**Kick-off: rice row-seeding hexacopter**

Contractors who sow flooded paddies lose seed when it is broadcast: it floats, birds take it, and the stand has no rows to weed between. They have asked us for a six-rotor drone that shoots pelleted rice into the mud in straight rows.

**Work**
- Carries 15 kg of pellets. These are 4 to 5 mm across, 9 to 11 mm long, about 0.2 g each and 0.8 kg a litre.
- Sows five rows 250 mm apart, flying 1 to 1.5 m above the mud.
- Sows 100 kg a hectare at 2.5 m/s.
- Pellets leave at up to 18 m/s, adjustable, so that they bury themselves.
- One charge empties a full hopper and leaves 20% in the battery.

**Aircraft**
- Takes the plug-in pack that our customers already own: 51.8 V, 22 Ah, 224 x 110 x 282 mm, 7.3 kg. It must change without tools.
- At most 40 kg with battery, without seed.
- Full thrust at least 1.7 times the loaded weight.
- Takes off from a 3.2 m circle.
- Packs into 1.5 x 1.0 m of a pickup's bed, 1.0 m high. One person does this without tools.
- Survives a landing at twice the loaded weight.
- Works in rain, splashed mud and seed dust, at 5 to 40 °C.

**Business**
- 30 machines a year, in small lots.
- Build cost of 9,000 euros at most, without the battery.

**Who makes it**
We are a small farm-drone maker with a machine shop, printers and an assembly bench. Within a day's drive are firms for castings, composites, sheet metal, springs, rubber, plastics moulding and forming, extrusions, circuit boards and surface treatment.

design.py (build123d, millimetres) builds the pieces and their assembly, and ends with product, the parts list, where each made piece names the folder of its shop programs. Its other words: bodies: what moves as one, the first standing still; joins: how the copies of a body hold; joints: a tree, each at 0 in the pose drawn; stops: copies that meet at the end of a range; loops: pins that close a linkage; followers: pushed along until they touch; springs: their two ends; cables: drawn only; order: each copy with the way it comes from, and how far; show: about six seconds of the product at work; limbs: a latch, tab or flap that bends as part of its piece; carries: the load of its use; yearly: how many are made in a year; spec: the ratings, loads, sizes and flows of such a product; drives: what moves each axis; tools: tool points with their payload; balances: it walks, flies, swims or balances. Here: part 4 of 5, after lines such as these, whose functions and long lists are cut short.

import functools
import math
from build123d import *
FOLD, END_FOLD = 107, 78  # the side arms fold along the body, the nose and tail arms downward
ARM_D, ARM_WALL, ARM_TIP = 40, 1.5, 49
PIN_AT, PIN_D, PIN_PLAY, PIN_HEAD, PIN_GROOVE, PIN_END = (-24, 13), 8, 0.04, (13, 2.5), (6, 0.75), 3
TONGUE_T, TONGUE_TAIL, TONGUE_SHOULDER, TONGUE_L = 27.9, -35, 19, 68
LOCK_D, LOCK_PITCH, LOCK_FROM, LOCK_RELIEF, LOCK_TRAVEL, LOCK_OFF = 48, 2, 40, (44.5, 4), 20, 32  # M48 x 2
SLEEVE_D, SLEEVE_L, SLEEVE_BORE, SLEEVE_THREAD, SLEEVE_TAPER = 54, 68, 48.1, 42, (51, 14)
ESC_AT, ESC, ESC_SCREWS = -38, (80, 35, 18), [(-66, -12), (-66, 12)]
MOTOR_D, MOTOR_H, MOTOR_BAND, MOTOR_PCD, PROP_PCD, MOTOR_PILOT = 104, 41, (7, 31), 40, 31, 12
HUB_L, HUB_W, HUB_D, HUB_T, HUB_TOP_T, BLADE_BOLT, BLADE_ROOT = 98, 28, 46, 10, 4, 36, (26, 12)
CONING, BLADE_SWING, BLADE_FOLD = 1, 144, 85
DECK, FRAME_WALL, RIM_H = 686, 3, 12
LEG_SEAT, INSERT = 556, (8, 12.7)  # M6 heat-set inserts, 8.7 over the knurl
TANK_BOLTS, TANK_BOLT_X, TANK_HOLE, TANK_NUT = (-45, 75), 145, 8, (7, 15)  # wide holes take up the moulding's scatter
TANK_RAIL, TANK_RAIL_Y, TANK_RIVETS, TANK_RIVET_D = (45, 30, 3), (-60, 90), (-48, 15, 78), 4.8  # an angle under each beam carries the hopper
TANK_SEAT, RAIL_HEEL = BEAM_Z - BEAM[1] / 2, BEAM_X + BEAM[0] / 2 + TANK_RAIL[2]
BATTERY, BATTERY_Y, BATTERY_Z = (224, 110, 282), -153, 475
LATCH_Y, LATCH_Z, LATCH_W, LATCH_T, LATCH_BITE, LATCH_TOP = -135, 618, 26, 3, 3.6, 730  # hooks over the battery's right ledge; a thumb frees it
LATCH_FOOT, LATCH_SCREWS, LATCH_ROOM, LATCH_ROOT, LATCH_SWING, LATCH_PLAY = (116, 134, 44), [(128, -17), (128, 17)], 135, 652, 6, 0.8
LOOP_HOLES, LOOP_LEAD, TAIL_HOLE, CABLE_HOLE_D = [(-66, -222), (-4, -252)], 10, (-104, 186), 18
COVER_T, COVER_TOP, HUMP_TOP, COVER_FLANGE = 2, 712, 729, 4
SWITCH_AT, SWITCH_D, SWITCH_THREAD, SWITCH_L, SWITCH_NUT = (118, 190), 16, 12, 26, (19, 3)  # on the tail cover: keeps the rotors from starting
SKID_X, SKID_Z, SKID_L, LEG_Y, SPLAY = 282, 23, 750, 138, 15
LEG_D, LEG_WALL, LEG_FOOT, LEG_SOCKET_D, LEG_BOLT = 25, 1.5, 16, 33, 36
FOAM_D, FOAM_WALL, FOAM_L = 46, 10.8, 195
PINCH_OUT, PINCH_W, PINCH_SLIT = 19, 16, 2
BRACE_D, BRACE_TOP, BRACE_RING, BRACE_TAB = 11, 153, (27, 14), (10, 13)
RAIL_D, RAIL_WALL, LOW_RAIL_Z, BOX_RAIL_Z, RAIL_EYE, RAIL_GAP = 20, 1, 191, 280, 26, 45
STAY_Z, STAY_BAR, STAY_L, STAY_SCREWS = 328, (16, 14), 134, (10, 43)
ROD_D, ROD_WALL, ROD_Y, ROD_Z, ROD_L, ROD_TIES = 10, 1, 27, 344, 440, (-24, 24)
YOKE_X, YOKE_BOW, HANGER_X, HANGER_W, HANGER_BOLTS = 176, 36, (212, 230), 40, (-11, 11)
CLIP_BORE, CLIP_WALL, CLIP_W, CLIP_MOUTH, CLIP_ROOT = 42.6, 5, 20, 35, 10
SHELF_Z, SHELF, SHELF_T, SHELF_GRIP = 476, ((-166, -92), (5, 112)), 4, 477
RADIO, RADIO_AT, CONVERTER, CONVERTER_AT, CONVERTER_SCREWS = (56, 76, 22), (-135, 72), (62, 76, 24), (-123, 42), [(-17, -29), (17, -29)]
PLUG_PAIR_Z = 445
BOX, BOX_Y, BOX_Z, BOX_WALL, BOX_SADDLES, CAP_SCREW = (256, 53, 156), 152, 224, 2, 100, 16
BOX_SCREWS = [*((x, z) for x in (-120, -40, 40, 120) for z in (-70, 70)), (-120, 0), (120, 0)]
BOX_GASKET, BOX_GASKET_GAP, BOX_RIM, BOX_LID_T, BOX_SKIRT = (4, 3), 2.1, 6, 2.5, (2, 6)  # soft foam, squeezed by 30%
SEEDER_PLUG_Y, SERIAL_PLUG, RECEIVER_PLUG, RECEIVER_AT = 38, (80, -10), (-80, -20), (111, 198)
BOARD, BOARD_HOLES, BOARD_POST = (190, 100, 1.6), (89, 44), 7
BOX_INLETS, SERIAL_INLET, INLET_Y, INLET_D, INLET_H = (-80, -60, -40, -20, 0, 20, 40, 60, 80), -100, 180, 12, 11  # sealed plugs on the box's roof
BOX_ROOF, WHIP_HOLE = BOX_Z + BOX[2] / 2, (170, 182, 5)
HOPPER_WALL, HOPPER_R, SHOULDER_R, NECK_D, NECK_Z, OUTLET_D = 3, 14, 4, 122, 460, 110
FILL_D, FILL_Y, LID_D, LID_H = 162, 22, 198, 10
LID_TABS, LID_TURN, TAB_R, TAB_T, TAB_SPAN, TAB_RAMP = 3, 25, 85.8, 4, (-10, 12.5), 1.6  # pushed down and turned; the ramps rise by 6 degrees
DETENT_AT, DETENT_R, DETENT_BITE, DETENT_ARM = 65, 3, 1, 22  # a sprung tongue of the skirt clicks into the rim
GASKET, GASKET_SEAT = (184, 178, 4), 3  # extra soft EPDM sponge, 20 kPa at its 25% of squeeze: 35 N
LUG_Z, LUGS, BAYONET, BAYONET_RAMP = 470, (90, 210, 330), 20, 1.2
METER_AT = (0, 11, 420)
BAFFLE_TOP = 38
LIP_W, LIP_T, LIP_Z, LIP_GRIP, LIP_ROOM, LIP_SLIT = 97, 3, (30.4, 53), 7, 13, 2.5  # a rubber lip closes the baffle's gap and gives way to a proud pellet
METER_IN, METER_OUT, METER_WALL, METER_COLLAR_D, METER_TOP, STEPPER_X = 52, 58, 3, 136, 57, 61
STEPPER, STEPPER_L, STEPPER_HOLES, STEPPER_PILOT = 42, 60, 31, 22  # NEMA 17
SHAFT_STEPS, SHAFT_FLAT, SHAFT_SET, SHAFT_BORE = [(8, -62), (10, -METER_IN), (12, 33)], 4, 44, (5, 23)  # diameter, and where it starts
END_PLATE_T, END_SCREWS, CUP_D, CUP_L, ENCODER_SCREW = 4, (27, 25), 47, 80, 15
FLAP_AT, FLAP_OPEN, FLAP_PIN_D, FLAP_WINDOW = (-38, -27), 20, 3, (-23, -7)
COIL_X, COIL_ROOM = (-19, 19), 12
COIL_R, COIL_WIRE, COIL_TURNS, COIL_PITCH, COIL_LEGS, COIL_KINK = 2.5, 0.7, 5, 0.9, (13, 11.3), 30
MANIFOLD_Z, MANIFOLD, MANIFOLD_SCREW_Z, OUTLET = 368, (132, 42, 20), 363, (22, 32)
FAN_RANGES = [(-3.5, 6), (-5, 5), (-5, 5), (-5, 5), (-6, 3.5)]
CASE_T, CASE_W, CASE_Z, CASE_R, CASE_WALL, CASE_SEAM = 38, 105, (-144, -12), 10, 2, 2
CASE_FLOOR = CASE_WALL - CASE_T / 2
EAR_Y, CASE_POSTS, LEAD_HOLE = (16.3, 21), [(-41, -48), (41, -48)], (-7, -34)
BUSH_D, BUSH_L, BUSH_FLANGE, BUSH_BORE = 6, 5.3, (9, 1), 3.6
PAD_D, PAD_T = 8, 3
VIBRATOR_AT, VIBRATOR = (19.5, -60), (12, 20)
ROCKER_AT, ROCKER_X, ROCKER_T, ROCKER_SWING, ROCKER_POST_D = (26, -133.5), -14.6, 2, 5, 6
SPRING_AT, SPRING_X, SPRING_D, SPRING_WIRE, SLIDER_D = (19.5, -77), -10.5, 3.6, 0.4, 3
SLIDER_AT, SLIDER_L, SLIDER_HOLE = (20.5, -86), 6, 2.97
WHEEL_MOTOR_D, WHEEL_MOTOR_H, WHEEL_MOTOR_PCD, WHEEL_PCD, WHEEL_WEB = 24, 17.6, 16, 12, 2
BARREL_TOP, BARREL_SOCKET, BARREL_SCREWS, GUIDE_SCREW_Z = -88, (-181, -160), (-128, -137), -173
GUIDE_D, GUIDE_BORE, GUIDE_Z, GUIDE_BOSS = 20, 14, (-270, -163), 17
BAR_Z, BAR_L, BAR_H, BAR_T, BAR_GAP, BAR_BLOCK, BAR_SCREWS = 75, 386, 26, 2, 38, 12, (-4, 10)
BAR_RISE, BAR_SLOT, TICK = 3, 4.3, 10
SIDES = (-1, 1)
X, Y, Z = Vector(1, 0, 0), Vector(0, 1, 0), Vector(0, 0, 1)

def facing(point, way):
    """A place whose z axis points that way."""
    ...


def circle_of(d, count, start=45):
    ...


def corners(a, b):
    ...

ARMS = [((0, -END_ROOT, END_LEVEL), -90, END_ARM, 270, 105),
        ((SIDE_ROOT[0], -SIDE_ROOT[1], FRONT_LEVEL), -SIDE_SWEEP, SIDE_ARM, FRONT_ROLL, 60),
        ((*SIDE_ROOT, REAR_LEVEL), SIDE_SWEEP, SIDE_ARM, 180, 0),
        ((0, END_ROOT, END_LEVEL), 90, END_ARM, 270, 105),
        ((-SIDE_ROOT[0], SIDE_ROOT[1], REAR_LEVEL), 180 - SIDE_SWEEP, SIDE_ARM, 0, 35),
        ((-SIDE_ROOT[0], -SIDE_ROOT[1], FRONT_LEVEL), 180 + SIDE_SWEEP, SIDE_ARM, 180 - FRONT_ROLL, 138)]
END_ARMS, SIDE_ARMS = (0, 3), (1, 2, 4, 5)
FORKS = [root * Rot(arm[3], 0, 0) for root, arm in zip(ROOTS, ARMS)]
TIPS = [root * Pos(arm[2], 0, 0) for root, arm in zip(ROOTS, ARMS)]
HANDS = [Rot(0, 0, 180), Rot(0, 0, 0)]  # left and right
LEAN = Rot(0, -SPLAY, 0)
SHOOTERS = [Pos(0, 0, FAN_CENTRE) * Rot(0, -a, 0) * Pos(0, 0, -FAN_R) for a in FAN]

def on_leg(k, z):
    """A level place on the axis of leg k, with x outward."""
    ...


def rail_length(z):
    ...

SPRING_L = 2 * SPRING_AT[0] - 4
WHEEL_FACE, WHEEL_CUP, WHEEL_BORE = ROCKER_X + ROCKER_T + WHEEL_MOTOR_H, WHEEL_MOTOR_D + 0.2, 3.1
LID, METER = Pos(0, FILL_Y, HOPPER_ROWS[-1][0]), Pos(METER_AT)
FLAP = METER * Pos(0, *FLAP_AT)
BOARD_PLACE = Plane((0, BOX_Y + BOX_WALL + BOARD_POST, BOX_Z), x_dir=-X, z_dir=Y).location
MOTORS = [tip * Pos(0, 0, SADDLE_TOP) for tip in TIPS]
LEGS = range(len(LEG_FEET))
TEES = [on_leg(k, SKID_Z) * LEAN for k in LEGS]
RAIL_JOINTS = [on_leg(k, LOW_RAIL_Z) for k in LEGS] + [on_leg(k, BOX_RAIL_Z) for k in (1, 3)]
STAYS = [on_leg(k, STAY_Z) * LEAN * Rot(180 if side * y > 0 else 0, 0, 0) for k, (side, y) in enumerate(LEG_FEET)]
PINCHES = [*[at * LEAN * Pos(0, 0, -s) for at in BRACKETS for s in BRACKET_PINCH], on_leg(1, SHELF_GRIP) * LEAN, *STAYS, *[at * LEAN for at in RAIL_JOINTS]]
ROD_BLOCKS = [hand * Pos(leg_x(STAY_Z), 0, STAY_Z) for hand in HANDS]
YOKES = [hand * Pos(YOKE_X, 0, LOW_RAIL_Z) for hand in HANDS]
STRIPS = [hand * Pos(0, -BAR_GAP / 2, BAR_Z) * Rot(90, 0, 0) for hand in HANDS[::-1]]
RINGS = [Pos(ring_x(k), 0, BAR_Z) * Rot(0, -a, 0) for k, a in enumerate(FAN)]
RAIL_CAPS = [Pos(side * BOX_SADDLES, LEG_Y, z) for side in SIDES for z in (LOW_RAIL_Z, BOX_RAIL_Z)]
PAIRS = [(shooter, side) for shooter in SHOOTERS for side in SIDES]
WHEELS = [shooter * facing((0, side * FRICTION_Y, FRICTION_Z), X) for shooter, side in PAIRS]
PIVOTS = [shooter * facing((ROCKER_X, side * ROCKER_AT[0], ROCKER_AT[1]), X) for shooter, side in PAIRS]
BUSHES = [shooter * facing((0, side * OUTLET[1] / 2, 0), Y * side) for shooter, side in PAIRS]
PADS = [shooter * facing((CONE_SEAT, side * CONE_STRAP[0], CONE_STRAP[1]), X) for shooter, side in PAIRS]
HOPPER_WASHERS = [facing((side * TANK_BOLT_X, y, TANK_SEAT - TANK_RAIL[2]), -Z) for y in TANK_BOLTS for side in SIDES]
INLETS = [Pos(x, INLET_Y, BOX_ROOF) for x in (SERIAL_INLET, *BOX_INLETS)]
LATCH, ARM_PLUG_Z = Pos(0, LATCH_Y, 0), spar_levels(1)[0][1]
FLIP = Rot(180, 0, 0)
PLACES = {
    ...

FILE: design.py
    "Pinch screw": [at * facing((PINCH_OUT, -PINCH_W / 2, 0), -Y) for at in PINCHES],
    "Pinch nut": [at * facing((PINCH_OUT, PINCH_W / 2, 0), Y) for at in PINCHES],
    "Tee bolt": [tee * facing(Z * z - way * (LEG_SOCKET_D + 1) / 2, -way) for z, way in ((LEG_BOLT, Y), (0, -X)) for tee in TEES],
    "Tee nut": [tee * facing(Z * z + way * (LEG_SOCKET_D + 1) / 2, way) for z, way in ((LEG_BOLT, Y), (0, -X)) for tee in TEES],
    "Skid": [hand * Pos(SKID_X, 0, SKID_Z) * LEAN * Plane((0, -SKID_L / 2, 0), x_dir=Z, z_dir=Y).location for hand in HANDS],
    "Skid sleeve": [facing((x, math.copysign(SKID_L / 2 - FOAM_L, y), SKID_Z), Y * y) for x, y in corners(SKID_X, 1)],
    "Skid plug": [facing((x, y * SKID_L / 2, SKID_Z), Y * y) for x, y in corners(SKID_X, 1)],
    "Leg collar": RAIL_JOINTS[:4], "Box collar": RAIL_JOINTS[4:],
    "Rail end": [at * HANDS[0] for at in RAIL_JOINTS[:4]], "Box rail end": [at * HANDS[0] for at in RAIL_JOINTS[4:]],
    "Rail bolt": [at * facing((-RAIL_EYE, -10, 0), -Y) for at in RAIL_JOINTS],
    "Rail nut": [at * facing((-RAIL_EYE, BRACE_TAB[k in (1, 3)], 0), Y) for k, at in enumerate(RAIL_JOINTS)],
    "Brace": [RAIL_JOINTS[k] * Pos(-RAIL_EYE, 0, 0) for k in (1, 3)],
    "Low rail": [facing((-rail_length(LOW_RAIL_Z) / 2, end * LEG_Y, LOW_RAIL_Z), X) for end in SIDES],
    "Box rail": [facing((-rail_length(BOX_RAIL_Z) / 2, LEG_Y, BOX_RAIL_Z), X)],
    "Green stay": STAYS[:1], "Stay": STAYS[1:], "Rod block": ROD_BLOCKS,
    "Rod block screw": [at * LEAN * Pos(0, side * y, STAY_BAR[1] / 2 + 6) for at in ROD_BLOCKS for y in STAY_SCREWS for side in SIDES],
    "Steady rod": [facing((-ROD_L / 2, end * ROD_Y, ROD_Z), X) for end in SIDES],
    "Rod tie": [Pos(x, -ROD_Y, ROD_Z) for x in ROD_TIES],
    "Yoke": YOKES,
    "Yoke screw": [yoke * Pos(0, side * (LEG_Y + 19.5), 6) for yoke in YOKES for side in SIDES],
    "Hanger": HANDS,
    "Hanger bolt": [hand * facing((HANGER_X[0] + 7, y, LOW_RAIL_Z), X) for hand in HANDS for y in HANGER_BOLTS],
    "Hanger nut": [yoke * facing((YOKE_BOW - 11, y, 0), -X) for yoke in YOKES for y in HANGER_BOLTS],
    "Shelf": [Pos()], "Data radio": [Pos(*RADIO_AT, SHELF_Z)],
    "Converter": [Pos(*CONVERTER_AT, SHELF_Z - SHELF_T) * FLIP],
    "Converter screw": [Pos(CONVERTER_AT[0] + x, CONVERTER_AT[1] + y, SHELF_Z) for x, y in CONVERTER_SCREWS],
    "Seeder plug": [on_leg(1, PLUG_PAIR_Z) * LEAN * Pos(0, LEG_D / 2, 0)],
    "Plug tie": [on_leg(1, PLUG_PAIR_Z) * LEAN * Rot(0, 90, 0)],
    "Control box": [Pos(0, BOX_Y, BOX_Z)], "Control lid": [Pos(0, BOX_Y + BOX[1], BOX_Z)],
    "Box gasket": [facing((0, BOX_Y + BOX[1] - BOX_GASKET_GAP, BOX_Z), Y)],
    "Lid screw": [facing((x, BOX_Y + BOX[1] + BOX_LID_T, BOX_Z + z), Y) for x, z in BOX_SCREWS],
    "Inlet plug": INLETS, "Inlet nut": [inlet * Pos(0, 0, -BOX_WALL) * Rot(180, 0, 30) for inlet in INLETS],
    "Seeder board": [BOARD_PLACE], "Seeder receiver": [facing((RECEIVER_AT[0], BOX_Y + BOX_WALL, RECEIVER_AT[1]), Y)],
    "Seeder board screw": [BOARD_PLACE * Pos(x, y, BOARD[2]) for x, y in corners(*BOARD_HOLES)],
    "Inlet grommet": [facing((BOX[0] / 2, *WHIP_HOLE[:2]), X)], "Tail grommet": [facing((*TAIL_HOLE, LEG_SEAT), -Z)],
    "Rail cap": RAIL_CAPS,
    "Cap screw": [cap * facing((0, -4.5, way * CAP_SCREW), -Y) for cap in RAIL_CAPS for way in SIDES],

    "Hopper": [Pos()], "Hopper lid": [LID], "Lid gasket": [LID * Pos(0, 0, GASKET_SEAT - GASKET[2])],
    "Hopper nut": [Pos(side * TANK_BOLT_X, y, TANK_SEAT) for y in TANK_BOLTS for side in SIDES],
    "Hopper washer": HOPPER_WASHERS, "Hopper bolt": [washer * Pos(0, 0, 1.2) for washer in HOPPER_WASHERS],
    "Bayonet lug": [Rot(0, 0, a) * facing((NECK_D / 2, 0, LUG_Z), X) for a in LUGS],
    "Lug nut": [Rot(0, 0, a) * facing((NECK_D / 2 - HOPPER_WALL - 0.12, 0, LUG_Z), -X) for a in LUGS],
    "Lock screw": [facing((-METER_COLLAR_D / 2 - 8, 0, LUG_Z), -X)],
    "Meter housing": [METER], "Baffle": [METER], "Metering wheel": [METER], "Meter shaft": [METER], "Meter end": [METER],
    "Meter lip": [METER * Pos(0, LIP_T, 0) * Rot(90, 0, 0)], "Neck gasket": [Pos(0, 0, METER_AT[2] + BAFFLE_TOP)],
    "Shaft set screw": [METER * Pos(SHAFT_SET, 0, 5)],
    "Drive bearing outer": [METER * facing((METER_IN + 1, 0, 0), X)], "Drive bearing inner": [METER * facing((METER_IN + 1, 0, 0), X)],
    "End bearing outer": [METER * facing((-METER_IN, 0, 0), -X)], "End bearing inner": [METER * facing((-METER_IN, 0, 0), -X)],
    "Stepper": [METER * Pos(STEPPER_X, 0, 0)], "Stepper shaft": [METER * Pos(STEPPER_X, 0, 0)],
    "Stepper screw": [METER * facing((METER_IN + 3.5, y, z), -X) for y, z in corners(STEPPER_HOLES / 2, STEPPER_HOLES / 2)],
    "Encoder": [METER * Pos(-METER_OUT - END_PLATE_T, 0, 0)], "Encoder magnet": [METER * facing((SHAFT_STEPS[0][1], 0, 0), X)],
    "Encoder screw": [METER * facing((-METER_IN - 4, 0, side * ENCODER_SCREW), X) for side in SIDES],
    "Encoder cup": [METER * Pos(-METER_OUT - END_PLATE_T, 0, 0)],
    "End screw": [METER * facing((-METER_OUT - END_PLATE_T - 3, y, z), -X) for y, z in corners(*END_SCREWS)],
    "Flap": [FLAP], "Flap spring": [FLAP * Pos(x, 0, 0) for x in COIL_X], "Flap pin": [FLAP * facing((0, 0, 0), X)],
    "Flap clip": [FLAP * facing((side * (METER_OUT + 0.375) - 0.3, 0, 0), X) for side in SIDES],
    "Distributor": [Pos()],
    "Distributor screw": [facing((side * MANIFOLD[0] / 2, 0, MANIFOLD_SCREW_Z), X * side) for side in SIDES],

    "Shooter case": SHOOTERS, "Shooter cover": SHOOTERS, "Cone": SHOOTERS, "Barrel": SHOOTERS,
    "Case screw": [at * facing((CASE_T / 2, y, z), X) for at in SHOOTERS for y, z in CASE_POSTS],
    "Hinge bush": BUSHES, "Hinge screw": [bush * Pos(0, 0, BUSH_L + BUSH_FLANGE[1]) for bush in BUSHES],
    "Cone pad": PADS, "Cone screw": [pad * Pos(0, 0, PAD_T + 2) for pad in PADS],
    "Vibrator": [at * Pos(0, *VIBRATOR_AT) for at in SHOOTERS], "Eccentric": [at * Pos(0, *VIBRATOR_AT) for at in SHOOTERS],
    "Barrel screw": [at * facing((-CASE_T / 2, 0, z), -X) for at in SHOOTERS for z in BARREL_SCREWS],
    "Seed detector": [at * Pos(0, 0, BARREL_TOP) for at in SHOOTERS],
    "Guide tube": [at * Pos(0, 0, GUIDE_Z[0]) for at in SHOOTERS],
    "Guide screw": [at * facing((GUIDE_BOSS, 0, GUIDE_SCREW_Z), X) for at in SHOOTERS],
    "Wheel controller": [at * facing((CASE_FLOOR, -24, -54), X) for at in SHOOTERS],
    "Chain plug": [at * facing((LEAD_HOLE[0], -CASE_W / 2, LEAD_HOLE[1]), -Y) for at in SHOOTERS],
    "Rocker": [at * Plane((ROCKER_X + ROCKER_T / 2, side * ROCKER_AT[0], ROCKER_AT[1]), x_dir=Y * side, z_dir=X * side).location for at, side in PAIRS],
    "Pivot washer": [pivot * Pos(0, 0, ROCKER_T + 0.2) for pivot in PIVOTS], "Pivot screw": [pivot * Pos(0, 0, ROCKER_T + 1) for pivot in PIVOTS],
    "Spring post": [at * facing((ROCKER_X + ROCKER_T, side * SPRING_AT[0], SPRING_AT[1]), X) for at, side in PAIRS],
    "Slider pin": [at * facing((ROCKER_X + ROCKER_T + 1 - SLIDER_L, side * SLIDER_AT[0], SLIDER_AT[1]), X) for at, side in PAIRS],
    "Rocker spring": [at * facing((SPRING_X, -SPRING_L / 2, SPRING_AT[1]), Y) for at in SHOOTERS],

    "Wheel motor": [wheel * Pos(0, 0, ROCKER_X + ROCKER_T) for wheel in WHEELS], "Wheel motor bell": [wheel * Pos(0, 0, ROCKER_X + ROCKER_T) for wheel in WHEELS],
    "Wheel motor screw": [wheel * facing((x, y, ROCKER_X), -Z) for wheel in WHEELS for x, y in circle_of(WHEEL_MOTOR_PCD, 2, 90)],
    "Wheel hub": WHEELS, "Tyre": WHEELS,
    "Wheel screw": [wheel * Pos(x, y, WHEEL_FACE + WHEEL_WEB) for wheel in WHEELS for x, y in circle_of(WHEEL_PCD, 3, 0)],
    "Angle ring": RINGS,
    "Ring bolt": [ring * facing((0, side * (BAR_GAP / 2 + BAR_T), 0), Y * side) for ring in RINGS for side in SIDES],
    "Angle strip": STRIPS, "Bar block": [hand * Pos(0, 0, BAR_Z) for hand in HANDS],
    "Strip screw": [strip * Pos(side * (BAR_L - BAR_BLOCK) / 2, y, BAR_T) for strip in STRIPS for side in SIDES for y in BAR_SCREWS],
    "Bar screw": [hand * facing((BAR_L / 2 + 12, 0, BAR_Z + BAR_RISE), X) for hand in HANDS],
}


def placed(name, piece):
    return [at * piece for at in PLACES[name]]


# ---- The product

NYLON, ALLOY, SHEET, STAINLESS, ACETAL = "PA12", "aluminium 6061-T6", "aluminium 5052-H32", "stainless steel 303", "acetal (POM)"
BLACK, CHARCOAL, WHITE = "#232426 plastic", "#38393c plastic", "#eeeae4 plastic"
ORANGE, YELLOW, HOPPER_YELLOW, BUFF = "#fba51c plastic", "#f9b233 plastic", "#fcc94e plastic", "#e8ab55 plastic"
BLACK_ALLOY, PALE_ALLOY, BLACK_STEEL = "#2a2b2e anodised aluminium", "#e2e0dc anodised aluminium", "blackened steel"
PACK = "plug-in lithium battery, 14 cells 51.8 V 22 Ah, with protection board, thermistor and CAN data link"
ROTOR_MOTOR = "brushless outrunner motor 104 mm, 100 KV, 51.8 V 3000 W, on two 6901 bearings"
WHEEL_MOTOR = "brushless outrunner motor 24 mm, 1400 KV, 12 V, limited to 18 W"
METER_MOTOR = "stepper motor NEMA 17 x 60, 0.6 N m, 12 V 0.65 A"
VIBRATION_MOTOR = "vibration motor 12 x 20, 12 V 1 W"


def made(folder, material, finish, **more):
    return {"folder": folder, "material": material, "finish": finish, **more}


def bought(name, finish, grams, **more):
    return {"bought": name, "finish": finish, "grams": grams, **more}


def thread(d, pitch, start, end, male=False):
    return {"male": male, "d": d, "pitch": pitch, "from": list(start), "to": list(end)}


def tapped(d, pitch, mouths, depth):
    return [thread(d, pitch, Vector(mouth), Vector(mouth) + depth) for mouth in mouths]


def stud(length):
    return [thread(6, 1, Z * 0, Z * -length, True)]


PIECES = {
    "Nose frame": made("nose_frame", NYLON, CHARCOAL),
    "Tail frame": made("tail_frame", NYLON, CHARCOAL),
    "Nose spar": made("nose_spar", ALLOY, BLACK_ALLOY),
    "Tail spar": made("tail_spar", ALLOY, BLACK_ALLOY),
    "Spar grommet": bought("rubber cable grommet for a 22 mm hole", "black rubber", 1.5),
    "Side beam": made("side_beam", ALLOY, BLACK_ALLOY),
    "Beam liner": made("beam_liner", NYLON, BLACK),
    "Beam sleeve": made("beam_sleeve", STAINLESS, "stainless steel"),
    "Beam bolt": {"bought": "ISO7380 M5x40", "finish": BLACK_STEEL},
    "Beam washer": bought("large washer ISO 7093, size 5, stainless", "stainless steel", 1.5),
    "Beam nut": {"bought": "ISO7040 M5"},
    "Hopper rail": made("hopper_rail", ALLOY, BLACK_ALLOY),
    "Rail rivet": bought("blind rivet ISO 15983, 4.8 x 12, stainless", "stainless steel", 1.5),
    "Nose cover": made("nose_cover", "ASA", ORANGE),
    "Tail cover": made("tail_cover", "ASA", ORANGE),
    "Cover screw": {"bought": "TAPPING 3.5x13"},
    "Safety switch": bought("sealed latching push-button M16 x 1 with lit ring, 5 V", "#e2452c plastic", 15, threads=[thread(SWITCH_D, 1, Z * 0, Z * -SWITCH_THREAD, True)]),
    "Switch nut": bought("panel nut M16 x 1, 19 across flats", "nickel", 3, threads=tapped(SWITCH_D, 1, [(0, 0, 0)], Z * SWITCH_NUT[1])),
    "Arm clip": made("arm_clip", NYLON, BLACK),
    "Clip screw": {"bought": "TAPPING 3.5x13", "finish": BLACK_STEEL},
    "Power board": made("power_board", "FR4", "green plastic"),
    "Board spacer": bought("spacer 6 x 3.2 x 10, aluminium", "aluminium", 0.5),
    "Power board screw": {"bought": "ISO7380 M3x20"},
    "Avionics tray": made("avionics_tray", SHEET, "aluminium"),
    "Tray screw": {"bought": "TAPPING 2.9x9.5"},
    "Flight controller": bought("flight controller with inertial sensors, barometer and safety-switch input, 12 V 5 W", "dark grey plastic", 90),
    "Satellite receiver": bought("dual-antenna RTK receiver, 5 V 2 W", BLACK, 70),
    "Control receiver": bought("2.4 GHz control receiver, 5 V 1 W", BLACK, 25),
    "Satellite antenna": bought("helical RTK antenna 22 x 58, M6 stud", BLACK, 30, threads=stud(11)),
    "Whip antenna": bought("2.4 GHz stub antenna 12 x 58, M6 stud", BLACK, 12, threads=stud(19)),
    "Antenna nut": {"bought": "ISO4035 M6"},
    "Camera bar": bought("FPV camera with LED bar, 12 V 4 W", BLACK, 85),
    "Height radar": bought("terrain radar 24 GHz, 12 V 2 W", BLACK, 80),
    "Sensor screw": {"bought": "TAPPING 3.5x13", "finish": BLACK_STEEL},
    "Battery": bought(PACK, "#c9c7c6 plastic", 7250),
    "Battery handle": bought(PACK, "dark grey plastic", 50),
    "Battery socket": bought("anti-spark battery socket with floating 10 mm contacts and CAN contacts, 60 V 250 A, 400 A in a burst", BLACK, 90),
    "Socket screw": {"bought": "TAPPING 3.5x13"},
    "Battery latch": made("battery_latch", NYLON, CHARCOAL),
    "Latch screw": {"bought": "TAPPING 3.5x16"},
    "Arm plug": bought("XT60 plug pair with sheaths, 60 A", YELLOW, 8),
    "Side fork": made("side_fork", ALLOY, BLACK_ALLOY),
    "End fork": made("end_fork", ALLOY, BLACK_ALLOY),
    "Fork screw": {"bought": "ISO10642 M5x14", "finish": BLACK_STEEL},
    "Fold grommet": bought("rubber cable grommet for a 22 mm hole", "black rubber", 1.5),
    "Tongue": made("tongue", ALLOY, BLACK_ALLOY, threads=[thread(LOCK_D, LOCK_PITCH, X * LOCK_FROM, X * TONGUE_L, True)]),
    "Lock ring": {"bought": "ORING 44x2"},
    "Sleeve nut": made("sleeve_nut", ALLOY, BLACK_ALLOY, threads=[thread(LOCK_D, LOCK_PITCH, X * SLEEVE_THREAD, X * SLEEVE_L)]),
    "Fold pin": made("fold_pin", STAINLESS, "stainless steel"),
    "Fold clip": {"bought": "DIN6799 6"},
    "Tube dowel": {"bought": "ISO2338 4x45"},
    "End arm tube": made("end_arm_tube", ALLOY, BLACK_ALLOY),
    "Side arm tube": made("side_arm_tube", ALLOY, BLACK_ALLOY),
    "Right arm tube": made("right_arm_tube", ALLOY, BLACK_ALLOY),
    "Left arm tube": made("left_arm_tube", ALLOY, BLACK_ALLOY),
    "Collar half": made("collar_half", NYLON, BLACK),
    "Collar screw": {"bought": "TAPPING 3.5x16"},
    "Tube clamp": made("tube_clamp", ALLOY, PALE_ALLOY),
    "Clamp screw": {"bought": "ISO4762 M4x16", "finish": BLACK_STEEL},
    "Clamp rivet": bought("blind rivet ISO 15983, 3.2 x 8, stainless", BLACK_STEEL, 0.5),
    "Phase grommet": bought("rubber cable grommet for a 12 mm hole", "black rubber", 0.4),
    "Heat pad": bought("self-adhesive silicone gap pad 52 x 32 x 1.5, 5 W/mK", "grey rubber", 7, material="silicone"),
    "Saddle floor": made("saddle_floor", SHEET, PALE_ALLOY),
    "Arm bush": bought("rubber cable grommet for a 16 mm hole", "black rubber", 1),
    "Motor saddle": made("motor_saddle", ALLOY, PALE_ALLOY),
    "Saddle screw": {"bought": "ISO4762 M3x14"},
    "Speed controller": bought("field-oriented speed controller, 14 cells 80 A, with 12 V output", BLACK, 110, threads=tapped(3, 0.5, [(x - ESC_AT, y, 0) for x, y in ESC_SCREWS], Z * 6)),
    "Controller screw": {"bought": "ISO7380 M3x6"},
    "Motor base": bought(ROTOR_MOTOR, "aluminium", 130, threads=tapped(4, 0.7, [(x, y, 0) for x, y in circle_of(MOTOR_PCD, 4)], Z * 9)),
    "Motor stator": bought(ROTOR_MOTOR, "copper", 440),
    "Motor bearing": bought(ROTOR_MOTOR, "steel", 11),
    "Motor cap": bought(ROTOR_MOTOR, "aluminium", 135, threads=tapped(4, 0.7, [(x, y, MOTOR_H) for x, y in circle_of(PROP_PCD, 4)], Z * -8)),
    "Magnet ring": bought(ROTOR_MOTOR, "black paint", 230),
    "Motor screw": {"bought": "ISO4762 M4x10"},
    "Propeller hub": made("propeller_hub", ALLOY, BLACK_ALLOY),
    "Hub screw": {"bought": "ISO4762 M4x12", "finish": BLACK_STEEL},
    "Clockwise blade": bought("folding propeller blade 34 x 11, clockwise, carbon-filled nylon", "#55575c plastic", 95),
    "Anticlockwise blade": bought("folding propeller blade 34 x 11, anticlockwise, carbon-filled nylon", "#55575c plastic", 95),
    "Blade bush": made("blade_bush", STAINLESS, "stainless steel"),
    "Blade ring": {"bought": "ORING 10x2"},
    "Hub plate": made("hub_plate", SHEET, BLACK_ALLOY),
    "Blade bolt": {"bought": "ISO7380 M6x25"},
    "White lamp": bought("white LED end lamp for 40 mm tube, 12 V 1 W", "#f2f0ec plastic", 25),
    "Green lamp": bought("green LED end lamp for 40 mm tube, 12 V 1 W", "#bdf5cf plastic", 25),
    "Red lamp": bought("red LED end lamp for 40 mm tube, 12 V 1 W", "#f7c9be plastic", 25),
    "Work light": bought("LED work light, 12 V 6 W", BLACK, 110),
    "Light tie": bought("cable tie 3.6 x 200", WHITE, 1, flexible=True),
    "Leg insert": bought("brass heat-set insert M6 x 12.7, for an 8 mm hole", "brass", 3, threads=tapped(6, 1, [(0, 0, 0)], Z * -INSERT[1])),
    "Leg bracket": made("leg_bracket", NYLON, BLACK),
    "Bracket washer": {"bought": "ISO7089 M6"},
    "Bracket bolt": {"bought": "ISO4762 M6x20", "finish": BLACK_STEEL},
    "Leg": made("leg", ALLOY, BLACK_ALLOY),
    "Pinch screw": {"bought": "ISO4762 M4x25", "finish": BLACK_STEEL},
    "Pinch nut": {"bought": "ISO10511 M4"},
    "Skid tee": made("skid_tee", NYLON, BLACK),
    "Tee bolt": {"bought": "ISO4762 M4x40", "finish": BLACK_STEEL},
    "Tee nut": {"bought": "ISO10511 M4"},
    "Skid": made("skid", ALLOY, BLACK_ALLOY),
    "Skid sleeve": made("skid_sleeve", "foam", "#4a4b4d rubber"),
    "Skid plug": made("skid_plug", "ABS", BLACK),
    "Leg collar": made("leg_collar", NYLON, BLACK),
    "Box collar": made("leg_collar", NYLON, BUFF),
    "Rail end": made("rail_end", NYLON, BLACK),
    "Box rail end": made("rail_end", NYLON, BUFF),
    "Rail bolt": {"bought": "ISO4762 M5x30", "finish": BLACK_STEEL},
    "Rail nut": {"bought": "ISO7040 M5"},
    "Brace": made("brace", NYLON, BUFF),
    "Low rail": made("low_rail", ALLOY, BLACK_ALLOY),
    "Box rail": made("box_rail", ALLOY, BLACK_ALLOY),
    "Green stay": made("stay", NYLON, "#4fc08d plastic"),
    "Stay": made("stay", NYLON, YELLOW),
    "Rod block": made("rod_block", NYLON, BLACK),
    "Rod block screw": {"bought": "TAPPING 3.5x16", "finish": BLACK_STEEL},
    "Steady rod": made("steady_rod", ALLOY, BLACK_ALLOY),
    "Rod tie": bought("cable tie 3.6 x 100", WHITE, 0.5, flexible=True),
    "Yoke": made("yoke", NYLON, YELLOW),
    "Yoke screw": {"bought": "TAPPING 3.5x16"},
    "Hanger": made("hanger", NYLON, YELLOW),
    "Hanger bolt": {"bought": "ISO4762 M4x25"},
    "Hanger nut": {"bought": "ISO10511 M4"},
    "Shelf": made("shelf", NYLON, BLACK),
    "Data radio": bought("data and video radio, 12 V 6 W", BLACK, 90),
    "Converter": bought("sealed DC-DC converter, 60 V to 12 V 25 A, short-circuit proof", WHITE, 210, threads=tapped(4, 0.7, [(x, -y, 0) for x, y in CONVERTER_SCREWS], Z * 9)),
    "Converter screw": {"bought": "ISO7380 M4x10"},
    "Seeder plug": bought("keyed sealed plug pair, 2 poles 30 A and 8 for signals", WHITE, 18),
    "Plug tie": bought("cable tie 3.6 x 150", BLACK, 0.8, flexible=True),
    "Control box": made("control_box", NYLON, BUFF),
    "Control lid": made("control_lid", NYLON, BUFF),
    "Box gasket": made("box_gasket", "foam", "black rubber"),
    "Lid screw": {"bought": "TAPPING 3.5x13"},
    "Seeder board": made("seeder_board", "FR4", "green plastic"),
    "Seeder board screw": {"bought": "TAPPING 2.9x6.5"},
    "Seeder receiver": bought("2.4 GHz seeder receiver, 5 V 0.3 W", BLACK, 8),
    "Inlet plug": bought("keyed IP67 panel socket M12 x 1 with its seal and angled plug, 2 poles 25 A or 6 poles 2 A", BLACK, 12, threads=[thread(INLET_D, 1, Z * 0, Z * -9, True)]),
    "Inlet nut": bought("panel nut M12 x 1, 15 across flats", "nickel", 2, threads=tapped(INLET_D, 1, [(0, 0, 0)], Z * 3)),
    "Inlet grommet": bought("rubber cable grommet for a 5 mm hole", "black rubber", 0.1),
    "Tail grommet": bought("rubber cable grommet for an 18 mm hole", "black rubber", 1),
    "Rail cap": made("rail_cap", NYLON, BLACK),
    "Cap screw": {"bought": "TAPPING 3.5x16", "finish": BLACK_STEEL},
    "Hopper": made("hopper", "HDPE", HOPPER_YELLOW),
    "Hopper lid": made("hopper_lid", NYLON, HOPPER_YELLOW),
    "Lid gasket": made("lid_gasket", "foam", "black rubber"),
    "Hopper bolt": {"bought": "ISO7380 M5x14", "finish": BLACK_STEEL},
    "Hopper washer": bought("large washer ISO 7093, size 5, stainless", "stainless steel", 1.5),
    "Hopper nut": bought("closed flush rivet nut M5 for plastics, stainless", "stainless steel", 2.5, threads=tapped(5, 0.8, [(0, 0, 0)], Z * (TANK_NUT[1] - 2))),
    "Bayonet lug": {"bought": "ISO4762 M4x10"},
    "Lug nut": {"bought": "ISO10511 M4"},
    "Lock screw": {"bought": "TAPPING 4.2x19", "finish": BLACK_STEEL},
    "Meter housing": made("meter_housing", NYLON, CHARCOAL),
    "Baffle": made("baffle", NYLON, WHITE),
    "Meter lip": made("meter_lip", "rubber EPDM", "black rubber"),
    "Neck gasket": made("neck_gasket", "foam", "black rubber"),
    "Metering wheel": made("metering_wheel", NYLON, WHITE),
    "Meter shaft": made("meter_shaft", STAINLESS, "stainless steel"),
    "Shaft set screw": {"bought": "ISO4026 M3x3"},
    "Drive bearing outer": {"bought": "BEARING 6801"},
    "Drive bearing inner": {"bought": "BEARING 6801"},
    "End bearing outer": {"bought": "BEARING 688"},
    "End bearing inner": {"bought": "BEARING 688"},
    "Stepper": bought(METER_MOTOR, "black paint", 480, threads=tapped(3, 0.5, [(0, y, z) for y, z in corners(STEPPER_HOLES / 2, STEPPER_HOLES / 2)], X * 6)),
    "Stepper shaft": bought(METER_MOTOR, "steel", 12),
    "Stepper screw": {"bought": "ISO4762 M3x10"},
    "Meter end": made("meter_end", NYLON, BUFF),
    "Encoder": bought("magnetic angle sensor 38 mm, 5 V 0.1 W", BLACK, 45, threads=tapped(3, 0.5, [(0, 0, side * ENCODER_SCREW) for side in SIDES], X * -6)),
    "Encoder magnet": {"bought": "MAGNET 6x3"},
    "Encoder screw": {"bought": "ISO4762 M3x10"},
    "Encoder cup": made("encoder_cup", NYLON, BUFF),
    "End screw": {"bought": "TAPPING 2.9x13"},
    "Flap": made("flap", NYLON, CHARCOAL),
    "Flap spring": made("flap_spring", "stainless spring steel 301", "stainless steel", flexible=True),
    "Flap pin": made("flap_pin", STAINLESS, "stainless steel"),
    "Flap clip": {"bought": "DIN6799 2.3"},
    "Distributor": made("distributor", NYLON, BUFF),
    "Distributor screw": {"bought": "TAPPING 3.5x16"},
    "Shooter case": made("shooter_case", NYLON, BUFF),
    "Shooter cover": made("shooter_cover", NYLON, BUFF),
    "Case screw": {"bought": "TAPPING 2.9x9.5"},
    "Hinge bush": made("hinge_bush", "brass C360", "brass"),
    "Hinge screw": {"bought": "TAPPING 3.5x13"},
    "Cone": made("cone", NYLON, BUFF),
    "Cone pad": made("cone_pad", "rubber EPDM", "black rubber"),
    "Cone screw": {"bought": "TAPPING 2.9x13"},
    "Vibrator": bought(VIBRATION_MOTOR, "steel", 8),
    "Eccentric": bought(VIBRATION_MOTOR, "brass", 3),
    "Barrel": made("barrel", NYLON, BUFF),
    "Barrel screw": {"bought": "TAPPING 2.9x9.5"},
    "Seed detector": bought("infrared seed gate, 13 mm bore, 5 V 0.1 W", BLACK, 4),
    "Guide tube": made("guide_tube", ACETAL, WHITE),
    "Guide screw": {"bought": "TAPPING 2.9x9.5"},
    "Wheel controller": bought("two-channel brushless controller, 12 V, current limit 2 x 1.5 A", BLACK, 9),
    "Chain plug": bought("keyed sealed socket for bonding in, with its two-lead plug, 2 poles 15 A", BLACK, 4),
    "Rocker": made("rocker", SHEET, "aluminium"),
    "Pivot washer": bought("large washer ISO 7093, size 3, stainless", "stainless steel", 0.35),
    "Pivot screw": {"bought": "TAPPING 2.9x6.5"},
    "Spring post": made("spring_post", STAINLESS, "stainless steel"),
    "Slider pin": {"bought": "ISO2338 3x6"},
    "Rocker spring": made("rocker_spring", "stainless steel 304", "stainless steel"),
    "Wheel motor": bought(WHEEL_MOTOR, "copper", 14, threads=tapped(2, 0.4, [(x, y, 0) for x, y in circle_of(WHEEL_MOTOR_PCD, 2, 90)], Z * 4)),
    "Wheel motor bell": bought(WHEEL_MOTOR, "black paint", 9, threads=tapped(2, 0.4, [(x, y, WHEEL_MOTOR_H) for x, y in circle_of(WHEEL_PCD, 3, 0)], Z * -4)),
    "Wheel motor screw": {"bought": "ISO4762 M2x5"},
    "Wheel hub": made("wheel_hub", ALLOY, "aluminium"),
    "Tyre": made("tyre", "TPU", "#c98a2e rubber"),
    "Wheel screw": {"bought": "ISO4762 M2x5"},
    "Angle ring": made("angle_ring", ACETAL, WHITE),
    "Ring bolt": {"bought": "ISO4762 M4x10"},
    "Angle strip": made("angle_strip", SHEET, PALE_ALLOY),
    "Bar block": made("bar_block", NYLON, BLACK),
    "Strip screw": {"bought": "TAPPING 2.9x13"},
    "Bar screw": {"bought": "TAPPING 4.2x19"},
}


def point(place, *at):
    return [round(v, 3) for v in (place * Pos(*at)).position]


def heading(place, way):
    return [round(v, 6) for v in (place * Pos(Vector(way))).position - place.position]


def copies(*names, of=(0, 1)):
    """The copies of these pieces; of=(k, n) takes the k-th of n equal shares."""
    k, n = of
    return [f"{name}-{i + 1}" for name in names for i in range(k * len(PLACES[name]) // n, (k + 1) * len(PLACES[name]) // n)]


def one(name, k=0):
    return f"{name}-{k + 1}"


def place_of(copy):
    name, _, number = copy.rpartition("-")
    return PLACES[name][int(number) - 1]


def put(names, way=Z, travel=45):
    """Steps that bring these copies in, each from a direction of its own frame; those that come the same way share a step."""
    steps = {}
    for copy in names:
        steps.setdefault(tuple(heading(place_of(copy), way)), []).append(copy)
    return [{"put": group, "from": list(direction), "travel": travel} for direction, group in steps.items()]


def singly(names, travel):
    return [step for copy in names for step in put([copy], travel=travel)]


def together(names, place, way, travel):
    return [{"put": names, "from": heading(place, way), "travel": travel}]


def group(name, first, steps, place, way, travel):
    return [{"group": name, "steps": [{"put": first}, *steps]}, *together([f"@{name}"], place, way, travel)]


def tied(names):
    return [{"put": names, "in_place": "tied"}]


def hinge(name, on, moves, place, at=(0, 0, 0), axis=Z, **more):
    return {"name": name, "type": "hinge", "on": on, "moves": moves, "at": point(place, *at), "axis": heading(place, axis), **more}


ARM_NAMES = ["nose", "front right", "rear right", "tail", "rear left", "front left"]
ARM_TUBES = ["End arm tube-1", "Right arm tube-1", "Side arm tube-1", "End arm tube-2", "Side arm tube-2", "Left arm tube-1"]
ARM_FORKS = ["End fork-1", "Side fork-1", "Side fork-2", "End fork-2", "Side fork-3", "Side fork-4"]
LAMPS = ["White lamp-1", "Green lamp-1", "Red lamp-1", "Red lamp-2", "Red lamp-3", "Green lamp-2"]
FRAMES, STAY_COPIES = copies("Nose frame", "Tail frame"), copies("Green stay", "Stay")
UNLOCKED = 360 * LOCK_TRAVEL / LOCK_PITCH
bodies, joins, joints, stops, loops, springs, drives = {"frame": []}, [], [], [], [], [], []


def across(k):
    """Turns propeller k square to its arm."""
    return {f"{ARM_NAMES[k]} rotor": 90 - ARMS[k][4]}


def folded(k):
    return {**FOLD_AFTER[k], f"{ARM_NAMES[k]} fold": FOLD}


# The front arms fold first, and the rear arms pass under them.
FOLD_AFTER = {k: {f"{ARM_NAMES[k]} lock": UNLOCKED, **across(k)} for k in range(6)}
FOLD_AFTER[1], FOLD_AFTER[5] = {**across(2), **FOLD_AFTER[1]}, {**across(4), **FOLD_AFTER[5]}
FOLD_AFTER[2], FOLD_AFTER[4] = {**folded(1), **FOLD_AFTER[2]}, {**folded(5), **FOLD_AFTER[4]}

arm_steps, propeller_steps = [], []
for k, name in enumerate(ARM_NAMES):
    mine = functools.partial(copies, of=(k, 6))
    extra = functools.partial(copies, of=(SIDE_ARMS.index(k), 4)) if k in SIDE_ARMS else lambda *names: []
    blades = copies("Anticlockwise blade" if k % 2 else "Clockwise blade", of=(k // 2, 3))
    fold, stop = (END_FOLD, FRAMES[END_ARMS.index(k)]) if k in END_ARMS else (FOLD, ARM_FORKS[k])
    tube, motor = ARM_TUBES[k], mine("Motor base", "Motor stator", "Motor bearing", "Motor cap", "Magnet ring")
    bodies[f"{name} arm"] = [tube, LAMPS[k], *extra("Collar half", "Collar screw", "Work light", "Light tie"),
                             *mine("Tongue", "Lock ring", "Tube dowel", "Tube clamp", "Clamp screw", "Saddle floor", "Arm bush", "Motor saddle", "Saddle screw", "Speed controller",
                                   "Controller screw", "Clamp rivet", "Phase grommet", "Heat pad", "Motor base", "Motor stator", "Motor bearing", "Motor screw")]
    bodies[f"{name} sleeve"] = mine("Sleeve nut")
    bodies[f"{name} propeller"] = mine("Motor cap", "Magnet ring", "Propeller hub", "Hub screw", "Blade bush", "Blade ring", "Hub plate", "Blade bolt")
    joins += [[tube, one("Tongue", k), "glue"], [one("Tube dowel", k), one("Tongue", k), "press"], [one("Tube clamp", k), tube, "clamp"], [LAMPS[k], tube, "glue"], [one("Arm bush", k), one("Saddle floor", k), "press"],
              [*mine("Phase grommet", "Motor saddle"), "press"], [*mine("Fold grommet"), ARM_FORKS[k], "press"], [*mine("Heat pad", "Speed controller"), "glue"],
              *[[rivet, held, "crimp"] for rivet in mine("Clamp rivet") for held in (one("Tube clamp", k), tube)],  # a set rivet swells in its holes
              *[[half, tube, "clamp"] for half in extra("Collar half")],
              *[[tie, held, "tie"] for tie in extra("Light tie") for held in (*extra("Work light"), one("Tube clamp", k))]]
    joints += [hinge(f"{name} fold", "frame", f"{name} arm", FORKS[k], (*PIN_AT, 0), range=[0, fold], after=FOLD_AFTER[k], holds_by=[one("Sleeve nut", k), ARM_FORKS[k]]),
               {**hinge(f"{name} lock", f"{name} arm", f"{name} sleeve", FORKS[k], (SLEEVE_THREAD, 0, 0), X, range=[0, 360 * LOCK_OFF / LOCK_PITCH], comes_out=True,
                        holds_by=mine("Lock ring", "Sleeve nut")), "type": "screw", "pitch": LOCK_PITCH},
               hinge(f"{name} rotor", f"{name} arm", f"{name} propeller", MOTORS[k], (0, 0, MOTOR_H / 2))]
    stops += [{"joint": f"{name} fold", "at": at, "between": [one("Tongue", k), against]} for at, against in ((0, ARM_FORKS[k]), (fold, stop))]
    for j, blade in enumerate(blades):
        bodies[f"{name} blade {j + 1}"] = [blade]
        joints += [hinge(f"{name} blade {j + 1}", f"{name} propeller", f"{name} blade {j + 1}", place_of(blade), (0, 0, BLADE_ROOT[1] / 2), range=[-BLADE_SWING, BLADE_SWING],
                         holds_by=[one("Blade ring", 2 * k + j), blade])]
    drives += [{"joint": f"{name} rotor", "by": mine("Motor stator", "Magnet ring"), "rated": 4, "peak": 7.5, "speed": 19200, "brake": False}]
    arm_steps += [
        *group(f"{name} arm", mine("Tongue"), [
            *put(mine("Lock ring"), Z, 40), *put([tube], X, 60), *put(mine("Tube dowel"), Z, 55), *put(mine("Sleeve nut"), X, ARMS[k][2] + 70),
            *put(extra("Collar half"), Y), *put(extra("Collar screw")),
            *group(f"{name} mount", mine("Motor saddle"), [
                *put(mine("Phase grommet")), *together(motor, TIPS[k], Z, 40), *put(mine("Motor screw")),
                *group(f"{name} controller", mine("Saddle floor"), [*put(mine("Arm bush", "Speed controller")), *put(mine("Controller screw")), *put(mine("Heat pad"))], TIPS[k], -Z, 40),
                *put(mine("Tube clamp"), -Z), *put(mine("Saddle screw"))], TIPS[k], X, 150),
            *put(mine("Clamp screw")), *put(mine("Clamp rivet")), *put([LAMPS[k]], X), *put(extra("Work light"), -Z), *(tied(extra("Light tie")) if k in SIDE_ARMS else [])], FORKS[k], X, 70),
        *put(mine("Fold pin"), Z, 70), *put(mine("Fold clip"), -X, 20)]
    propeller_steps += [*put(mine("Propeller hub")), *put(mine("Hub screw")), *put(blades), *put(mine("Blade bush")), *put(mine("Blade ring")), *put(mine("Hub plate")), *put(mine("Blade bolt"))]

limbs, followers = [], []
for clip, k in zip(copies("Arm clip"), (4, 2, 5, 1)):
    for jaw, up in (("lower", -1), ("upper", 1)):
        name, (low, high) = f"{ARM_NAMES[k]} clip {jaw} jaw", sorted((up * CLIP_ROOT, up * ARM_D))
        limbs += [{"name": name, "of": clip, "box": [[-CLIP_BORE / 2 - CLIP_WALL - 1, -CLIP_W, low], [ARM_D, CLIP_W, high]],
                   "at": point(place_of(clip), -CLIP_BORE / 2, 0, up * CLIP_ROOT), "axis": heading(place_of(clip), Y * -up), "range": [0, 6]}]
        followers += [{"joint": name, "between": [clip, ARM_TUBES[k]], "toward": -1}]
limbs += [{"name": "battery latch", "of": "Battery latch-1", "box": [[LATCH_FOOT[0] - 1, -LATCH_W, LATCH_ROOT], [LATCH_FOOT[1], LATCH_W, LATCH_TOP]],
           "at": point(LATCH, LATCH_FOOT[0] + LATCH_T / 2, 0, LATCH_ROOT), "axis": [0, 1, 0], "range": [0, LATCH_SWING]},
          {"name": "lid detent", "of": "Hopper lid-1", "box": [[-FILL_D / 2, 27.5, -HOPPER_WALL - TAB_T - 1], [-56, 62, 0.5]],
           "at": point(LID * Rot(0, 0, 90 + DETENT_AT - DETENT_ARM), FILL_D / 2 - 2, 0, -HOPPER_WALL), "axis": [0, 0, 1], "range": [0, 3]}]
followers += [{"joint": "lid detent", "between": ["Hopper lid-1", "Hopper-1"], "toward": -1}]

shooter_steps = []
for k, at in enumerate(SHOOTERS):
    mine, name, wheel_steps = functools.partial(copies, of=(k, 5)), f"shooter {k + 1}", []
    bodies[name] = mine("Shooter case", "Shooter cover", "Case screw", "Cone", "Cone pad", "Cone screw", "Vibrator", "Barrel", "Barrel screw", "Seed detector",
                        "Guide tube", "Guide screw", "Wheel controller", "Chain plug", "Pivot washer", "Pivot screw", "Rocker spring")
    bodies[f"ring {k + 1}"], bodies[f"eccentric {k + 1}"] = mine("Angle ring", "Ring bolt"), mine("Eccentric")
    joins += [[*mine("Vibrator", "Cone"), "glue"], [*mine("Seed detector", "Barrel"), "glue"], [*mine("Chain plug", "Shooter case"), "glue"],
              [*mine("Wheel controller", "Shooter case"), "glue"]]  # the controller is on foam tape
    joints += [hinge(f"fan {k + 1}", "frame", name, at, axis=-Y, range=list(FAN_RANGES[k]), holds_by=[one("Ring bolt", 2 * k), "Angle strip-1"]),
               {"name": f"ring slide {k + 1}", "type": "slide", "on": name, "moves": f"ring {k + 1}", "at": point(RINGS[k], 0, 0, 0), "axis": heading(at, Z), "range": [-8, 8]},  # as far as the slot takes it
               hinge(f"vibrator {k + 1}", name, f"eccentric {k + 1}", at, (0, *VIBRATOR_AT))]
    loops += [{"between": ["frame", f"ring {k + 1}"], "type": "slot", "at": point(RINGS[k], 0, 0, 0), "axis": [0, 1, 0], "along": [1, 0, 0]}]
    stops += [{"joint": f"fan {k + 1}", "at": end, "between": [one("Ring bolt", 2 * k), "Angle strip-1"]} for end in FAN_RANGES[k]]
    drives += [{"joint": f"vibrator {k + 1}", "by": mine("Vibrator", "Eccentric"), "rated": 0.001, "peak": 0.003, "speed": 54000, "brake": False}]
    springs += [{"copy": one("Rocker spring", k), **{end: [f"rocker {2 * k + j + 1}", point(at, SPRING_X, side * SPRING_L / 2, SPRING_AT[1])] for j, (end, side) in enumerate(zip(("from", "to"), SIDES))}}]
    for j, side in zip((2 * k, 2 * k + 1), SIDES):
        its = functools.partial(copies, of=(j, 10))
        bodies[f"rocker {j + 1}"] = its("Rocker", "Spring post", "Slider pin", "Wheel motor", "Wheel motor screw")
        bodies[f"wheel {j + 1}"] = its("Wheel motor bell", "Wheel hub", "Tyre", "Wheel screw")
        joins += [[*its("Spring post", "Rocker"), "press"], [*its("Slider pin", "Rocker"), "press"], [*its("Tyre", "Wheel hub"), "overmould"]]
        joints += [hinge(f"rocker {j + 1}", name, f"rocker {j + 1}", PIVOTS[j], (0, 0, ROCKER_T / 2), Z * -side, range=[0, ROCKER_SWING]),
                   hinge(f"wheel {j + 1}", f"rocker {j + 1}", f"wheel {j + 1}", WHEELS[j], axis=Z * side)]
        stops += [{"joint": f"rocker {j + 1}", "at": end, "between": [*its("Slider pin"), *mine("Shooter case")]} for end in (0, ROCKER_SWING)]
        drives += [{"joint": f"wheel {j + 1}", "by": its("Wheel motor", "Wheel motor bell"), "rated": 0.007, "peak": 0.009, "speed": 72000, "brake": False}]
        wheel_steps += [*group(f"rocker {j + 1}", its("Rocker"), [
            *put(its("Spring post", "Slider pin")), *together(its("Wheel motor", "Wheel motor bell"), at, X, 20), *put(its("Wheel motor screw")),
            *group(f"wheel {j + 1}", its("Wheel hub"), [{"put": its("Tyre"), "in_place": "poured"}], at, X, 30),  # the tyre is injected over its hub
            *put(its("Wheel screw"))], at, X, 45),
            *put(its("Pivot washer")), *put(its("Pivot screw"))]
    shooter_steps += [
        *group(name, mine("Shooter case"), [
            *put(mine("Wheel controller", "Chain plug")), *wheel_steps, *put(mine("Rocker spring"), X),
            *put(mine("Barrel"), X), *put(mine("Barrel screw")), *put(mine("Seed detector"), X), *put(mine("Cone pad")),
            *group(f"cone {k + 1}", mine("Cone"), together(mine("Vibrator", "Eccentric"), at, -Z, 45), at, X, 45), *put(mine("Cone screw")),
            *put(mine("Shooter cover"), X), *put(mine("Case screw")), *put(mine("Guide tube"), -Z), *put(mine("Guide screw"))], at, -Z, 40),
        *put(mine("Hinge bush"), travel=20), *put(mine("Hinge screw"), travel=20), *put(mine("Angle ring"), -Z, 80)]

bodies["metering wheel"] = copies("Metering wheel", "Meter shaft", "Shaft set screw", "Stepper shaft", "Drive bearing inner", "End bearing inner", "Encoder magnet")
bodies["flap"], bodies["lid"], bodies["battery"] = copies("Flap"), copies("Hopper lid", "Lid gasket"), copies("Battery", "Battery handle")
joints += [{"name": "battery", "type": "slide", "on": "frame", "moves": "battery", "at": [0, BATTERY_Y, DECK], "axis": [0, 0, 1], "range": [0, COVER_TOP - BATTERY_Z],
            "comes_out": True, "after": {"battery latch": LATCH_SWING}, "holds_by": "hand"}]
stops += [{"joint": "battery", "at": 0, "between": ["Battery-1", "Nose frame-1"]}]
joints += [hinge("meter", "frame", "metering wheel", METER, axis=-X), hinge("flap", "frame", "flap", FLAP, axis=X, range=[0, FLAP_OPEN]),
           hinge("lid", "frame", "lid", LID, range=[0, LID_TURN], holds_by=["Lid gasket-1", "Hopper-1"])]  # at the open stop the tabs stand in their notches and the lid lifts off
stops += [{"joint": "flap", "at": end, "between": ["Flap-1", "Meter housing-1"]} for end in (0, FLAP_OPEN)]
stops += [{"joint": "lid", "at": end, "between": ["Hopper lid-1", "Hopper-1"]} for end in (0, LID_TURN)]
drives += [{"joint": "meter", "by": ["Stepper-1", "Stepper shaft-1"], "rated": 0.4, "peak": 0.6, "speed": 180, "brake": False}]
springs += [{"copy": spring, "from": ["frame", point(place_of(spring) * Rot(COIL_KINK, 0, 0), 2.3, -COIL_R, -COIL_LEGS[1])], "to": ["flap", point(place_of(spring), -2.3, -COIL_R, COIL_LEGS[0])]}
            for spring in copies("Flap spring")]

LEG_COPIES = copies("Leg")
joins += [*[[insert, FRAMES[place_of(insert).position.Y > 0], "press"] for insert in copies("Leg insert")],  # melted in
          *[[grip, LEG_COPIES[k], "clamp"] for grips in (copies("Leg bracket"), copies("Leg collar"), STAY_COPIES) for k, grip in enumerate(grips)],
          ["Box collar-1", "Leg-2", "clamp"], ["Box collar-2", "Leg-4", "clamp"], ["Shelf-1", "Leg-2", "clamp"],
          *[[one(piece, k), one("Skid", k // 2), how] for piece, how in (("Skid sleeve", "press"), ("Skid plug", "glue")) for k in LEGS],
          *[[one("Rail end", k), one("Low rail", k % 2), "glue"] for k in LEGS], *[[end, "Box rail-1", "glue"] for end in copies("Box rail end")],
          *[[yoke, rail, "clamp"] for yoke in copies("Yoke") for rail in copies("Low rail")],
          *[[rod, carrier, "glue"] for rod in copies("Steady rod") for carrier in copies("Rod block")],
          *[[cap, rail, "clamp"] for cap, rail in zip(copies("Rail cap"), ["Low rail-2", "Box rail-1"] * 2)],
          *[[tie, held, "tie"] for tie in copies("Rod tie") for held in ("Steady rod-1", "Distributor-1")],
          ["Plug tie-1", "Seeder plug-1", "tie"], ["Plug tie-1", "Leg-2", "tie"],
          ["Data radio-1", "Shelf-1", "glue"], ["Seeder receiver-1", "Control box-1", "glue"],  # on foam tape, which peels off
          *[[module, "Avionics tray-1", "glue"] for module in copies("Flight controller", "Satellite receiver", "Control receiver")],  # on foam tape
          ["Arm plug-1", "Tail spar-1", "glue"], ["Arm plug-2", "Arm plug-1", "glue"], ["Arm plug-3", "Tail spar-1", "glue"],  # one half of each on foam tape
          ["Lid gasket-1", "Hopper lid-1", "glue"], ["Box gasket-1", "Control box-1", "glue"],
          ["Meter lip-1", "Baffle-1", "glue"], ["Neck gasket-1", "Baffle-1", "glue"], *[[brace, "Box rail-1", "glue"] for brace in copies("Brace")],
          *[[liner, one("Side beam", k // 2), "glue"] for k, liner in enumerate(copies("Beam liner"))], *[[grommet, "Nose spar-1", "press"] for grommet in copies("Spar grommet")],
          *[[rivet, one(held, k // len(TANK_RIVETS)), "crimp"] for k, rivet in enumerate(copies("Rail rivet")) for held in ("Hopper rail", "Side beam")],
          *[[nut, "Hopper-1", "crimp"] for nut in copies("Hopper nut")],
          ["Drive bearing outer-1", "Meter housing-1", "glue"], ["End bearing outer-1", "Meter end-1", "glue"],
          ["Encoder magnet-1", "Meter shaft-1", "glue"],
          ["Drive bearing inner-1", "Meter shaft-1", "press"], ["End bearing inner-1", "Meter shaft-1", "press"],  # push fits against the shaft's shoulders
          ["Inlet grommet-1", "Control box-1", "press"], ["Tail grommet-1", "Tail frame-1", "press"]]  # buttoned in by their barbs

# Screws in metal and in inserts go in with medium thread-locker, and finished leads are drawn in with their plugs; the order names neither
WORLD = Pos()
order = [
    {"put": ["Nose frame-1"]}, *group("nose spar", ["Nose spar-1"], put(copies("Spar grommet"), travel=10), WORLD, Z, 120),
    *[step for k in range(2) for step in group(f"beam {k + 1}", [one("Side beam", k)], put(copies("Beam liner", of=(k, 2))), WORLD, Y, 80)],
    *group("tail", ["Tail frame-1"], put(["Tail spar-1"], Z, 150), WORLD, Y, 110),
    *put(copies("Beam sleeve")), *put(copies("Beam bolt")), *put(copies("Beam washer"), travel=9), *put(copies("Beam nut"), travel=12),
    *put(copies("Hopper rail"), -Z), *put(copies("Rail rivet")),
    *[step for k, name in enumerate(ARM_NAMES) for step in group(f"{name} fork", [ARM_FORKS[k]], put([one("Fold grommet", k)], travel=60), FORKS[k], X, 60)], *put(copies("Fork screw"), travel=70),
    {"put": ["Battery latch-1"], "path": [[7, 0, 0], [0, 0, 100]]}, *put(copies("Latch screw"), travel=100),
    *put(copies("Leg insert")), *put(copies("Arm clip"), X), *put(copies("Clip screw"), travel=16),
    *put(copies("Battery socket"), travel=110), *put(copies("Socket screw"), travel=110), *put(["Camera bar-1"], -Z), *put([*copies("Sensor screw", of=(0, 2)), "Tail grommet-1"]),
    *put(copies("Leg bracket"), -Z), *put(copies("Bracket washer"), travel=24), *put(copies("Bracket bolt"), travel=24), *put(LEG_COPIES, -Z, 70),
    *together(["Shelf-1"], TEES[1], -Z, 500), *[step for k in LEGS for step in together([STAY_COPIES[k]], TEES[k], -Z, 340)],
    *[step for k, collar in zip((1, 3), copies("Box collar")) for step in together([collar], TEES[k], -Z, 300)],
    *group("box rail", ["Box rail-1"], [*put(copies("Brace"), X), *put(copies("Box rail end"), -X)], WORLD, -Z, 40),
    *[step for k in LEGS for step in together([one("Leg collar", k)], TEES[k], -Z, 300)], *singly(copies("Pinch screw"), 28), *singly(copies("Pinch nut"), 12),
    *group("low rails", ["Yoke-1"], [*put(copies("Low rail"), Z, 400), *put(["Yoke-2"], X), *put(copies("Rail end"), -X), *put(copies("Yoke screw"))], WORLD, -Z, 40),
    *singly(copies("Rail bolt"), 32), *put(copies("Rail nut"), travel=14),
    *put(copies("Skid tee"), -Z), *put(copies("Skid"), Z, 600), *put(copies("Tee bolt")), *put(copies("Tee nut"), travel=14),
    *put(copies("Skid sleeve"), Z, 210), *put(copies("Skid plug")),
    *group("hopper", ["Hopper-1"], [*put(copies("Hopper nut"), -Z, 20), *put(copies("Bayonet lug")), *[{"put": [nut], "path": [heading(place_of(nut), Z * 30), [0, 0, -40]]} for nut in copies("Lug nut")]], WORLD, Z, 300),
    *singly(copies("Hopper washer"), 20), *singly(copies("Hopper bolt"), 24),
    {"group": "meter", "steps": [
        {"put": ["Meter housing-1"]}, *put(copies("Drive bearing outer", "Drive bearing inner")),
        *group("meter drive", copies("Stepper", "Stepper shaft"), [*put(["Meter shaft-1"], -X), *put(["Shaft set screw-1"]), *put(["Encoder magnet-1"], -Z)], WORLD, X, 170),
        *put(copies("Stepper screw"), travel=130), *put(["Metering wheel-1"], -X, 160),
        *group("meter end", ["Meter end-1"], [*put(copies("End bearing outer", "End bearing inner"), -Z), *put(["Encoder-1"], -X),
                                              *put(copies("Encoder screw"))], WORLD, -X, 60),
        *put(["Encoder cup-1"], -X), *put(copies("End screw")),
        *group("baffle", ["Baffle-1"], [*put(["Meter lip-1"], -Y), *put(["Neck gasket-1"])], WORLD, Z, 60),
        *put(["Flap-1"], -Y), *put(copies("Flap spring"), -Y), *put(["Flap pin-1"], Z, 130), *put(copies("Flap clip"), -X, 12)]},
    {"put": ["@meter"], "turn": {"at": [0, 0, LUG_Z], "axis": [0, 0, 1], "angle": -BAYONET}, "from": [0, 0, -1], "travel": 30}, *put(["Lock screw-1"], travel=22),
    *put(["Distributor-1"], -Z), *put(copies("Distributor screw")),
    *[step for k in range(2) for step in together([one("Rod block", k)], ROD_BLOCKS[k] * LEAN, Z, 20)], *put(copies("Rod block screw"), travel=22),
